**Product**
A 100 mm silicon wafer with a grown oxide film, sold singly in its own reusable carrier.

**Who needs it**
University and start-up laboratories that build test transistors. They use the wafer as both substrate and back gate, and often need only one at a time.

**The wafer**
- SEMI M1, p-type (100): 100 ± 0.5 mm diameter, 0.525 ± 0.02 mm thick, flats 32.5 and 18 mm long at 90°.
- The film gives at least 10 nF/cm² and carries 100 V.
- Very thin layers laid on it show up under a green-light microscope.

**The carrier**
- Nothing touches the polished face except in its outer 3 mm.
- The wafer stays put in a 10 g handling knock at room temperature, after a year on the shelf.
- A 50 N thumb press at room temperature, from above or below, does not reach the polished face.
- Gloved hands open and close it without tools. If something turns, a quarter turn and 0.5 N m are the most allowed, in either direction.
- The wafer can be picked up at its long flat with wafer tweezers.
- At most 125 mm across and 70 g with its wafer.
- Ten stack within 200 mm and do not slide apart.
- Keeps out loose dust. An outer bag handles moisture and fine dust.

**Environment**
- 5 to 55 °C.
- Washed in deionised water; meets isopropanol and acetone.

**Volume and cost**
- 100,000 a year.
- The carrier may cost €1.50, with tooling spread over two years.

**Maker**
- A silicon wafer finisher with its own plastics shop.
- It has no oxidation furnace.
- Its plastics tools open along one straight line only.

**Design reasoning**

**One film thickness meets three needs**

SEMI M1 fixes the wafer's outline, so the film is the open question. Light reflected from its two faces cancels when twice the optical thickness is 0.5, 1.5 or 2.5 wavelengths. For green light near 555 nm and an index of 1.46, that gives about 95, 285 or 475 nm.

At 95 nm, 100 V makes a field of 10.5 MV/cm, about where good oxide breaks down. At 475 nm the capacitance is only 7.3 nF/cm². At 285 nm it is 3.9 × 8.85e-12 / 285e-9, or 12.1 nF/cm², and 100 V makes 3.5 MV/cm. I choose 285 nm, which looks purple.

The silicon is boron-doped, so it conducts as the gate. The film covers all faces, so the user must open it at the back to make contact.

**Holding a wafer by its rim**

A flat floor would touch the whole polished face. Laid face up under a spring, the wafer would have the spring on that face. So it ships face down over a dished floor.

The dish is 5.7 mm deep with a radius of 228 mm. The rim rests on a slope of about 13°, and the middle of the polished face hangs 5.5 mm clear. The seat is 101.4 mm across, with a lead-in of about 60° from the 103 mm bore above it.

At the long flat the wafer's edge stands 3.4 mm from the seat wall and 0.5 mm above the dish. Only thin tweezers with angled tips could enter there.

**A spring that does not drag**

Foam would hold the wafer but sheds particles. Fingers moulded into a turning cap would scrape round the wafer's back. I use a loose spider with eight arms. Its crown meets the cap on the axis and its tips bear on the wafer's rim, so the cap can turn while the spider stands still.

The spider has the same curve as the dish. When the carrier is open it nests there, and the wafer can lie face up on it.

Unbent on the wafer, the spider stands 1.6 + 5.5 = 7.1 mm high. The locked cap leaves 5.5 mm, so spider and top plate together give way by 1.6 mm. I estimate 4.5 N for that, or 2.8 N/mm, still to be tested.

Thickness settles the force. Of the 1.6 mm, I estimate 1.1 mm in the spider and 0.5 mm in the plate. The spider's stiffness grows roughly with the cube of its thickness, and its height grows too. At 2 mm, closing would take all of the 0.5 N m allowed. At 1.2 mm the preload would be about 1.7 N, and half of that after creep is too little for a 10 g knock even along the axis. The spider is 1.6 mm thick.

**Closing in less than a quarter turn**

A hinged lid with a 5 mm hinge and a 10 mm finger tab would stretch a 111 mm body to 126 mm. A snap lid stays within the width but lets go with a jerk over a loose wafer. A round bayonet fits and opens smoothly.

Three lugs could need a turn of about 113°, depending on where the cap is set down. Six need at most 53° once the catches have dropped between the lugs. From the intended starting position it is 15°.

The cap rests on the unbent spider 2.3 mm above the shoulder. Its catches already pass under the lug noses, so turning alone draws it down. They pass the teeth with the cap 0.2 mm above the shoulder, where the spring force is 2.1 × 2.8 = 5.9 N. With 25° ramps and friction of 0.3, closing takes 5.9 × tan(25° + 16.7°) × 0.0535 m = 0.28 N m. A 35° ramp would take 0.40 N m.

Behind each tooth the spring lifts the catch 0.5 mm into a flat pocket. A 25° flank guards the way out, so opening takes the same 0.28 N m. A 45° flank would take 0.59 N m.

**Dust, thumbs and stacking**

The base's ring wall stands between the cap's outer wall and an inner lip. The lip overlaps it by 1.3 mm with a gap of about 0.25 mm. All moulding windows lie outside this labyrinth.

A load on the cap's rim lands on the ring wall and shoulder after 0.7 mm. A press on its middle goes through the spider to the wafer's rim.

A rim 1.2 mm high on the cap enters the skirt of the next carrier with 0.2 mm radial play. The stacking pitch is 17 mm. The dish stays 1.9 mm above the bench, and about 1.4 mm above the cap below, whose plate the spring bows upwards.

**One plastic, three straight-pull moulds**

Polystyrene is clearer, but acetone dissolves it. Natural polypropylene withstands both solvents and 55 °C, and needs no filler or pigment near the wafer. It does creep, so the preload will fall.

At 100,000 a year, I expect injection moulds to suit the cost aim. Thermoformed shells need cheaper tools but would not hold a 0.5 mm pocket reliably. Skirts are 1.3 mm thick and the dish and top plate 1.8 mm. Walls of 2.5 mm throughout would take the packed mass past the 70 g limit.

The bayonet has undercuts, and the tools have no side movement. Blades therefore reach through the base's shoulder to form the undersides of the lugs, and through the cap's top plate to form the catches. Most standing walls have 1° of draft and the main shut-off faces 3°.

Base and cap are gated at the centre of their outer faces, in dimples 0.75 mm deep. The spider is gated at its crown. Eight ribs on the base and eight on the cap give grip. The skirt also carries two fine seam grooves and a notch at its foot.

**From crystal to purple wafer**

The crystal is ground round, given its flats and sliced at about 0.715 mm. Rounding the rim, lapping, etching and polishing bring the slice to 0.525 mm. The 0.25 mm edge radii leave almost no flat on the rim to chip. Oxidation is bought in, since the maker has no furnace. So are the outer bags; the carrier itself has no bought parts.

**Packing order**

1. Wash and dry the mouldings, and inspect the wafer and its film.
2. Lay the wafer face down in the base.
3. Lay the spider on its back, hub up, with the long flat between two arms.
4. Set the cap on, turn it anticlockwise to the stop and let it rise.
5. Check for rattle and bag it.

**Check against the brief**

- **Wafer sizes:** met at nominal size: 100 mm, 0.525 mm, flats 32.5 and 18 mm. Tolerances are checked at inspection.
- **Film:** capacitance met at 12.1 nF/cm². Holding 100 V and contrast in green light are to be tested.
- **Polished face:** met; the dish touches only the rim, about 0.2 mm in from the edge, where 3 mm is allowed.
- **10 g knock:** to be tested along the axis, missed sideways after creep. Wafer and spider weigh about 17.5 g and need 1.7 N; half the new preload is 2.25 N. Sideways, friction of 0.3 at crown and dish holds only 2 × 0.3 × 2.25 = 1.35 N, so both may slip up to 0.4 mm off centre, until the spider's tips meet the seat. At 55 °C the hold roughly halves again. Before release the spider must be made stiffer. About a sixth thicker, it would press with 7 N when new, so 3.5 N after creep: 2 × 0.3 × 3.5 = 2.1 N, against 1.85 N with its added 1.3 g. Turning the cap would then take about 0.43 N m, but about 0.57 N m at 5 °C, where polypropylene is about a third stiffer. That misses the 0.5 N m limit, so flatter ramps and flanks have to be worked out with it. Whether so thick a spider still bends far enough without taking a set has to be worked out, and friction and creep are still to be measured.
- **50 N press:** to be tested. I estimate 65 N from above before the spider's travel is used up, and 80 N from below. Both roughly halve at 55 °C.
- **Turning:** the angle is met, at about 69° even if the cap is first set down on top of the lugs. Closing and opening are each estimated at 5.9 × tan(25° + 16.7°) × 0.0535 m = 0.28 N m when new, or about 0.37 N m at 5 °C, to be tested. Pressing the cap down with about 6 N also frees it. The price of the 25° flank is a lock that resists working loose only about half as much as with a 45° one.
- **Tweezers:** not shown. The ring wall makes straight tweezers come in at about 50°, too steep to slide under the flat. Angled tips are to be tested; if they don't fit, the dish needs a hollow there.
- **Width:** met, 113 mm over the ribs against 125 mm.
- **Mass:** met, about 57 g against 70 g.
- **Stack of ten:** met, 171 mm high against 200 mm and located by the rims. Nine carriers press on the lowest with 5 N, which can free its detent once the spring has crept. The cap must still be turned to open. Whether shaking can do that stays open; if it can, the pockets must be deeper.
- **Loose dust:** to be tested. The carrier is not airtight.
- **Temperature and solvents:** the polypropylene withstands deionised water and both solvents; creep at 55 °C is to be tested. So are knocks at 5 °C, not far above where plain polypropylene turns brittle; if it cracks, a tougher grade is needed.
- **Cost:** not costed. Before release, mouldings and tools, spread over 200,000 carriers, must be reckoned against €1.50. One plastic, three moulds without slides, thin walls and no fasteners serve it.

A spider that has taken a set is replaced. Nothing forces the packer to keep an arm off the middle of the long flat, where its tip would bear less.

The model that follows still has the 1.6 mm spider, not the stiffer one.

design.py (build123d, millimetres) builds the pieces and their assembly, and ends with product, the parts list, where each made piece names the folder of its shop programs. Its other words: bodies: what moves as one, the first standing still; joints: a tree, each at 0 in the pose drawn; after: joints that move first; holds_by: the pair that keeps a setting, or hand, or load; loose: taken away before the rest moves; flexible: thin and springy; stops: copies that meet at the end of a range; order: each copy with the way it comes from, and how far; show: about six seconds of the product at work; beside: lies by the product; bends: pressed aside as the other moves; yearly: how many are made in a year; spec: the ratings, loads, sizes and flows of such a product; turn: leaves its place by turning.

FILE: design.py
"""Thermal oxide silicon wafer in its open single-wafer carrier.

Open, the wafer lies face up on the spider in the base, and the cap lies mouth up beside it.
Shut, the wafer lies face down in the dish, the spider's tips bear on its rim and the cap bears on the
spider's crown. The cap is turned anticlockwise: its catches ride under the teeth of the lugs as far
as the posts, and the spider lifts them into the pockets behind the teeth. The ring wall stands
between the cap's wall and lip as a dust labyrinth, and all windows lie outside it. It is not airtight.
"""
from math import radians, sqrt, tan

from build123d import *


# Wafer: SEMI M1, 100 mm, p-type (100)
WAFER_R = 50
WAFER_T = 0.525
WAFER_EDGE = 0.25  # radius of the rim
PRIMARY_FLAT, SECONDARY_FLAT = 32.5, 18
OXIDE_UM = 0.285  # the purple film, on all faces

# Base and cap
WALL, PLATE_T = 1.3, 1.8  # skirts; dish and top plate
DRAFT, SHUT_OFF = 1, 3  # on plastic, and where the mould's halves meet
PLAY = 0.2
CORNER_R = 0.3  # inside corners
OUTER_R, EDGE_R = 55.5, 0.6
RIBS, RIB_R = 8, 1
GATE_R, GATE_DEPTH = 1.25, 0.75  # dimple where the sprue is cut off
CARRIER_ANGLE = -9.5  # against the wafer's flats

# Base: z = 0 is the foot of its skirt
SKIRT_H, SHOULDER_T = 10, 1.5
RING_R, RING_T, RING_H = 53, 1.5, 4.5
SEAT_R, SEAT_H, LEAD_IN = 50.7, 1.1, 1.4  # wafer pocket 100
DISH_Z, DISH_DEPTH = 9.4, 5.7  # the floor touches only the wafer's rim
CENTRE_FLAT = 2.5  # radius of the flat in the middle of dish and spider
SEAM_ANGLES, SEAM_W, SEAM_H = (-100, -63), 0.3, 0.1
VENT_R, VENT_H, VENT_ANGLE = 1.8, 1, -85.5
LUGS = 6
LUG_L, LUG_OUT, NOSE_L = 9.8, 0.9, 2

# Bayonet: y runs along a lug from its middle
TOOTH_Y, STOP_Y = -1.4, 3.8
RAMP, FLANK = 25, 25  # of tooth and catch, on the way in and on the way out
DETENT = 0.5  # depth of the pocket behind the tooth
CATCH_L, CATCH_H, CATCH_NOSE = 5.2, 2.3, 1  # heights above the cap's mouth
TWIST = 15  # from dropping the cap on to its stop

# Cap, mouth down: z = 0 is its mouth
CAP_X = 130  # where it lies on the bench
CHAMFER = 0.7  # of mouth and catches: it centres the cap on the ring wall
LIP_T, LIP_H = 1, 2  # dust lip inside the ring wall
STACK_T, STACK_H = 1, 1.2  # rim inside the skirt of the next carrier

# Spider, hollow side up: z = 0 is its crown. Shut, it presses with 4.5 N and has 4 mm of travel left
SPIDER_R, TIP_W, TIP_R, SPIDER_ANGLE = 50.3, 19, 2, 22.5
ARMS, SPIDER_T, HUB_R, ROOT_W = 8, 1.6, 28, 15

SLOPE, SHUT_SLOPE = tan(radians(DRAFT)), tan(radians(SHUT_OFF))
RAMP_SLOPE, FLANK_SLOPE = tan(radians(RAMP)), tan(radians(FLANK))
BORE_R, MOUTH_R = RING_R - RING_T, OUTER_R - WALL
FOOT_R = OUTER_R + SKIRT_H * SLOPE
RING_TOP = SKIRT_H + RING_H
CAP_TOP = RING_H + PLATE_T
CAP_H = CAP_TOP + STACK_H
POCKET_Y = TOOTH_Y + DETENT / FLANK_SLOPE
DISH_LOW = DISH_Z - DISH_DEPTH
DISH_SPHERE = (SEAT_R**2 + DISH_DEPTH**2) / (2 * DISH_DEPTH)


def sag(r):
    """Height of the dish, and of the spider's arch, above its middle."""
    return DISH_SPHERE - sqrt(DISH_SPHERE**2 - r**2)


SEATED_Z = DISH_LOW + sag(WAFER_R - WAFER_EDGE)  # the wafer face down in the dish
WAFER_Z = SEATED_Z + SPIDER_T  # face up on the spider


def corners(sketch, *points):
    """The sketch's corner nearest to each point."""
    return [sketch.vertices().sort_by_distance(point)[0] for point in points]


def dished(radius, low, thickness):
    """A round plate with the curve of the dish, lowest at z = low."""
    with BuildPart() as plate:
        with BuildSketch(Plane.XZ):
            with BuildLine():
                under = RadiusArc((CENTRE_FLAT, low), (radius, low + sag(radius)), -DISH_SPHERE)
                over = RadiusArc(under @ 0 + (0, thickness), under @ 1 + (0, thickness), -DISH_SPHERE)
                Polyline(under @ 0, (0, low), (0, low + thickness), over @ 0)
                Line(under @ 1, over @ 1)
            make_face()
        revolve(axis=Axis.Z)
    return plate.part


def grip_ribs(height):
    with BuildPart() as ribs:
        with BuildSketch():
            with PolarLocations(OUTER_R, RIBS):
                Circle(RIB_R)
        extrude(amount=height, taper=DRAFT)
    return ribs.part


def make_wafer(stock=0):
    """stock: what the sawn slice has on its faces and rim for lapping, etching and polishing."""
    flats = tuple(sqrt(WAFER_R**2 - (length / 2)**2) for length in (SECONDARY_FLAT, PRIMARY_FLAT))
    with BuildPart() as wafer:
        with BuildSketch(Plane.XY.offset(-stock)):
            Circle(WAFER_R + stock)
            with Locations(flats):
                Rectangle(2 * OUTER_R, 2 * OUTER_R, align=Align.MAX, mode=Mode.INTERSECT)
        extrude(amount=WAFER_T + 2 * stock)
        fillet(wafer.edges().filter_by(Plane.XY), WAFER_EDGE + stock)
    return wafer.part


def lug():
    """A bayonet lug on +x, standing on the shoulder: tapered nose, square end."""
    nose, end = -LUG_L / 2, LUG_L / 2
    root, crest = RING_R - RING_T / 2, RING_R + LUG_OUT
    tip = (sqrt((RING_R - PLAY)**2 - nose**2), nose)
    brow, heel = ((sqrt(crest**2 - y**2), y) for y in (nose + NOSE_L, end))
    with BuildPart() as part:
        with BuildSketch(Plane.XY.offset(SKIRT_H)):
            with BuildLine():
                back = RadiusArc(brow, heel, -crest)
                Polyline(heel, (root, end), (root, nose), tip)
                TangentArc(brow, tip, tangent=-(back % 0))
            make_face()
        extrude(amount=RING_H, dir=(0, 0, 1), taper=DRAFT)
    return part.part


def lug_window():
    """Room under a lug, open through the shoulder; its roof is the ramp, tooth and pocket"""
    low, tooth = SKIRT_H - SHOULDER_T, SKIRT_H + CATCH_H + PLAY
    nose, inner, height = -LUG_L / 2, RING_R - PLAY, RING_TOP - low
    with BuildPart() as room:
        with BuildSketch(Plane.XZ):
            Polygon((inner, low), (MOUTH_R, low), (MOUTH_R - height * SHUT_SLOPE, RING_TOP),
                    (inner + height * SLOPE, RING_TOP), align=None)
        revolve(axis=Axis.Z)
        with BuildSketch(Plane.YZ):
            Polygon((nose - height * SHUT_SLOPE, low), (STOP_Y + (tooth + DETENT - low) * SLOPE, low),
                    (STOP_Y, tooth + DETENT), (POCKET_Y, tooth + DETENT), (TOOTH_Y, tooth),
                    (TOOTH_Y - PLAY, tooth), (nose, tooth + (TOOTH_Y - PLAY - nose) * RAMP_SLOPE), align=None)
        extrude(amount=OUTER_R, mode=Mode.INTERSECT)
    return room.part


def vent():
    """The notch in the base's foot."""
    with BuildPart() as notch:
        with BuildSketch(Plane.YZ.offset(RING_R)):
            with Locations((0, VENT_H - VENT_R)):
                Circle(VENT_R)
        extrude(amount=FOOT_R + WALL - RING_R)
    return notch.part.rotate(Axis.Z, VENT_ANGLE)


def make_base():
    seat_top, under = DISH_Z + SEAT_H, SKIRT_H - SHOULDER_T
    with BuildPart() as base:
        # Skirt, shoulder, ring wall, and the lead-in to the wafer's seat
        with BuildSketch(Plane.XZ) as section:
            Polygon((FOOT_R - WALL, 0), (FOOT_R, 0), (OUTER_R, SKIRT_H), (RING_R, SKIRT_H),
                    (RING_R - RING_H * SLOPE, RING_TOP), (BORE_R + RING_H * SLOPE, RING_TOP),
                    (BORE_R, seat_top + LEAD_IN), (SEAT_R + SEAT_H * SLOPE, seat_top), (SEAT_R, DISH_Z),
                    (SEAT_R, DISH_Z - PLATE_T), (BORE_R, under), (FOOT_R - WALL - under * SLOPE, under), align=None)
            fillet(corners(section, (OUTER_R, SKIRT_H)), EDGE_R)
            fillet(corners(section, (RING_R, SKIRT_H), (BORE_R, under)), CORNER_R)
        revolve(axis=Axis.Z)
        add(dished(SEAT_R, DISH_LOW - PLATE_T, PLATE_T))
        with Locations((0, 0, DISH_LOW - PLATE_T + GATE_DEPTH / 2)):
            Cone(GATE_R, 0, GATE_DEPTH, mode=Mode.SUBTRACT)
        add(grip_ribs(SKIRT_H))
        with PolarLocations(0, LUGS):
            add(lug())
            add(lug_window(), mode=Mode.SUBTRACT)
        # Seams across the shoulder and down the skirt
        with BuildSketch(*[Plane.XZ.rotated((0, 0, angle)) for angle in SEAM_ANGLES]) as seam:
            Polygon((FOOT_R - SEAM_H, 0), (FOOT_R + SEAM_H, 0), (FOOT_R, SKIRT_H + SEAM_H),
                    (RING_R + CORNER_R, SKIRT_H + SEAM_H), (RING_R + EDGE_R, SKIRT_H - SEAM_H),
                    (OUTER_R - SEAM_H, SKIRT_H - SEAM_H), align=None)
            fillet(corners(seam, (OUTER_R - SEAM_H, SKIRT_H - SEAM_H)), EDGE_R)
        extrude(amount=SEAM_W / 2, both=True, mode=Mode.SUBTRACT)
        add(vent(), mode=Mode.SUBTRACT)
    return base.part


def catch():
    """A catch inside the cap on +x, with the cap at its stop."""
    tip, root, top = RING_R + PLAY, OUTER_R - CORNER_R, CATCH_H + PLAY
    with BuildPart() as part:
        with BuildSketch(Plane.XZ):
            Polygon((tip + CHAMFER, 0), (root, 0), (root, top), (tip, top), (tip, CHAMFER), align=None)
        revolve(axis=Axis.Z)
        with Locations((0, STOP_Y, 0)):
            Box(OUTER_R, CATCH_L, CAP_H, align=(Align.MIN, Align.MAX, Align.CENTER), mode=Mode.INTERSECT)
    return part.part


def catch_window():
    """Room over a catch, open through the top plate; its floor is the flank, land and ramp"""
    tail, back, tip, flare = STOP_Y - CATCH_L, POCKET_Y + PLAY, RING_R + PLAY, CAP_H * SHUT_SLOPE
    with BuildPart() as room:
        with BuildSketch(Plane.XZ):
            Polygon((tip, 0), (MOUTH_R, 0), (MOUTH_R + CAP_H * SLOPE, CAP_H), (tip - flare, CAP_H), align=None)
        revolve(axis=Axis.Z)
        with BuildSketch(Plane.YZ):
            Polygon((tail, CATCH_H - (back - tail) * FLANK_SLOPE), (back, CATCH_H),
                    (STOP_Y - (CATCH_H - CATCH_NOSE) / RAMP_SLOPE, CATCH_H), (STOP_Y, CATCH_NOSE),
                    (STOP_Y + flare, CAP_H), (tail - flare, CAP_H), align=None)
        extrude(amount=OUTER_R, mode=Mode.INTERSECT)
    return room.part


def make_cap():
    top, lip, stack = OUTER_R - CAP_TOP * SLOPE, BORE_R - PLAY, FOOT_R - WALL - PLAY
    with BuildPart() as cap:
        # Top plate, dust lip, wall and stacking rim
        with BuildSketch(Plane.XZ) as section:
            Polygon((0, RING_H), (lip - LIP_T - LIP_H * SLOPE, RING_H), (lip - LIP_T, RING_H - LIP_H),
                    (lip, RING_H - LIP_H), (lip + LIP_H * SLOPE, RING_H), (MOUTH_R - RING_H * SLOPE, RING_H),
                    (MOUTH_R, CHAMFER), (MOUTH_R + CHAMFER, 0), (OUTER_R, 0), (top, CAP_TOP),
                    (stack, CAP_TOP), (stack - STACK_H * SLOPE, CAP_H), (stack - STACK_T + STACK_H * SLOPE, CAP_H),
                    (stack - STACK_T, CAP_TOP), (0, CAP_TOP), align=None)
            chamfer(corners(section, (lip, RING_H - LIP_H)), CORNER_R)
            fillet(corners(section, (top, CAP_TOP), (lip - LIP_T, RING_H), (MOUTH_R, RING_H)), CORNER_R)
        revolve(axis=Axis.Z)
        with Locations((0, 0, CAP_TOP - GATE_DEPTH / 2)):
            Cone(0, GATE_R, GATE_DEPTH, mode=Mode.SUBTRACT)
        add(grip_ribs(CAP_TOP))
        with PolarLocations(0, LUGS):
            add(catch())
            add(catch_window(), mode=Mode.SUBTRACT)
    return cap.part


def make_spider():
    with BuildPart() as spider:
        # Hub, and arms that widen to rounded tips
        with BuildSketch() as plan:
            Circle(HUB_R)
            with PolarLocations(0, ARMS):
                Polygon((HUB_R - TIP_R, -ROOT_W / 2), (SEAT_R, -TIP_W / 2),
                        (SEAT_R, TIP_W / 2), (HUB_R - TIP_R, ROOT_W / 2), align=None)
            Circle(SPIDER_R, mode=Mode.INTERSECT)
            fillet([v for v in plan.vertices() if abs(v.Y) > TIP_R], TIP_R)
        extrude(amount=SKIRT_H, both=True)
        add(dished(OUTER_R, 0, SPIDER_T), mode=Mode.INTERSECT)
    return spider.part


if __name__ == "__main__":
    assembly = Compound(children=[
        Location((0, 0, 0), CARRIER_ANGLE) * make_base(),  # Base-1
        Location((0, 0, DISH_LOW), SPIDER_ANGLE) * make_spider(),  # Spider-1
        Location((0, 0, WAFER_Z)) * make_wafer(),  # Wafer-1
        Location((CAP_X, 0, CAP_H), (0, 180, CARRIER_ANGLE - TWIST)) * make_cap(),  # Cap-1
    ])

UP, DOWN, LIFT, HOVER = [0, 0, 1], [0, 0, -1], 60, 20
FLIP_Z = (SEATED_Z + WAFER_Z + WAFER_T) / 2
RISE = PLAY + DETENT  # of the cap, from pressed on the ring wall to locked in the pockets
CAP_ON = 2 * FLIP_Z - CAP_H - SKIRT_H - RISE
BAYONET = ["Cap-1", "Base-1"]
NATURAL_PP = {"material": "PP", "finish": "#f0f0e8 translucent plastic"}

product = {
    "name": "Thermal oxide silicon wafer, 100 mm, in a single-wafer carrier",
    "yearly": 100000,
    "pieces": {
        # Leaves the shop grey; the purple is the oxide, grown outside before packing
        "Wafer": {"folder": "wafer", "material": "crystal silicon", "finish": "#8c2487 polished"},
        "Base": {"folder": "base", **NATURAL_PP},
        "Cap": {"folder": "cap", **NATURAL_PP},
        "Spider": {"folder": "spider", **NATURAL_PP, "flexible": True},
    },
    "bodies": {"base": ["Base-1"], "wafer": ["Wafer-1"], "spider": ["Spider-1"], "cap": ["Cap-1"]},
    "beside": ["Cap-1"],
    "joints": [
        {"name": "wafer", "on": "base", "moves": "wafer", "type": "turn-slide", "loose": True,
         "at": [0, 0, FLIP_Z], "axis": UP, "about": [1, 0, 0],
         "range": {"slide": [0, LIFT], "turn": [0, 180]}, "after": {"wafer.slide": LIFT}},
        {"name": "lock", "on": "wafer", "moves": "spider", "type": "turn-slide", "holds_by": BAYONET,
         "at": [0, 0, WAFER_Z], "axis": DOWN, "range": {"slide": [-RISE, 0], "turn": [0, TWIST]},
         "after": {"wafer.turn": 180, "wafer.slide": 0, "cap.turn": 180, "cap.slide": CAP_ON,
                   "lock.slide": -RISE, "lock.turn": TWIST}},
        {"name": "cap", "on": "spider", "moves": "cap", "type": "turn-slide", "loose": True,
         "at": [CAP_X / 2, 0, 0], "axis": UP, "range": {"slide": [-HOVER, CAP_ON], "turn": [0, 180]},
         "after": {"wafer.turn": 180, "cap.slide": -HOVER}},
    ],
    "stops": [{"joint": "lock.turn", "at": TWIST, "between": BAYONET},
              {"joint": "lock.slide", "at": 0, "between": BAYONET}],
    "bends": [["Spider-1", "Cap-1"], ["Spider-1", "Wafer-1"]],  # flattened between the two, only when shut
    # The open stack; for shipping it is base, wafer face down, spider, cap
    "order": [{"put": ["Base-1"]},
              *[{"put": [copy], "from": UP, "travel": 20} for copy in ("Spider-1", "Wafer-1", "Cap-1")]],
    "show": [{"move": move, "seconds": 0.9} for move in (
        {"wafer.slide": LIFT}, {"wafer.turn": 180}, {"wafer.slide": 0, "cap.slide": -HOVER}, {"cap.turn": 180},
        {"cap.slide": CAP_ON, "lock.slide": -RISE}, {"lock.turn": TWIST}, {"lock.slide": 0})],
    "spec": {"wafer": 2 * WAFER_R, "size": [CAP_X + 112, 112, RING_TOP], "grams": 57, "range_c": [5, 55],
             "mates": [["Wafer-1", "wafer 100"], ["Base-1", "wafer pocket 100", [0, 0, SEATED_Z], UP]]},
}
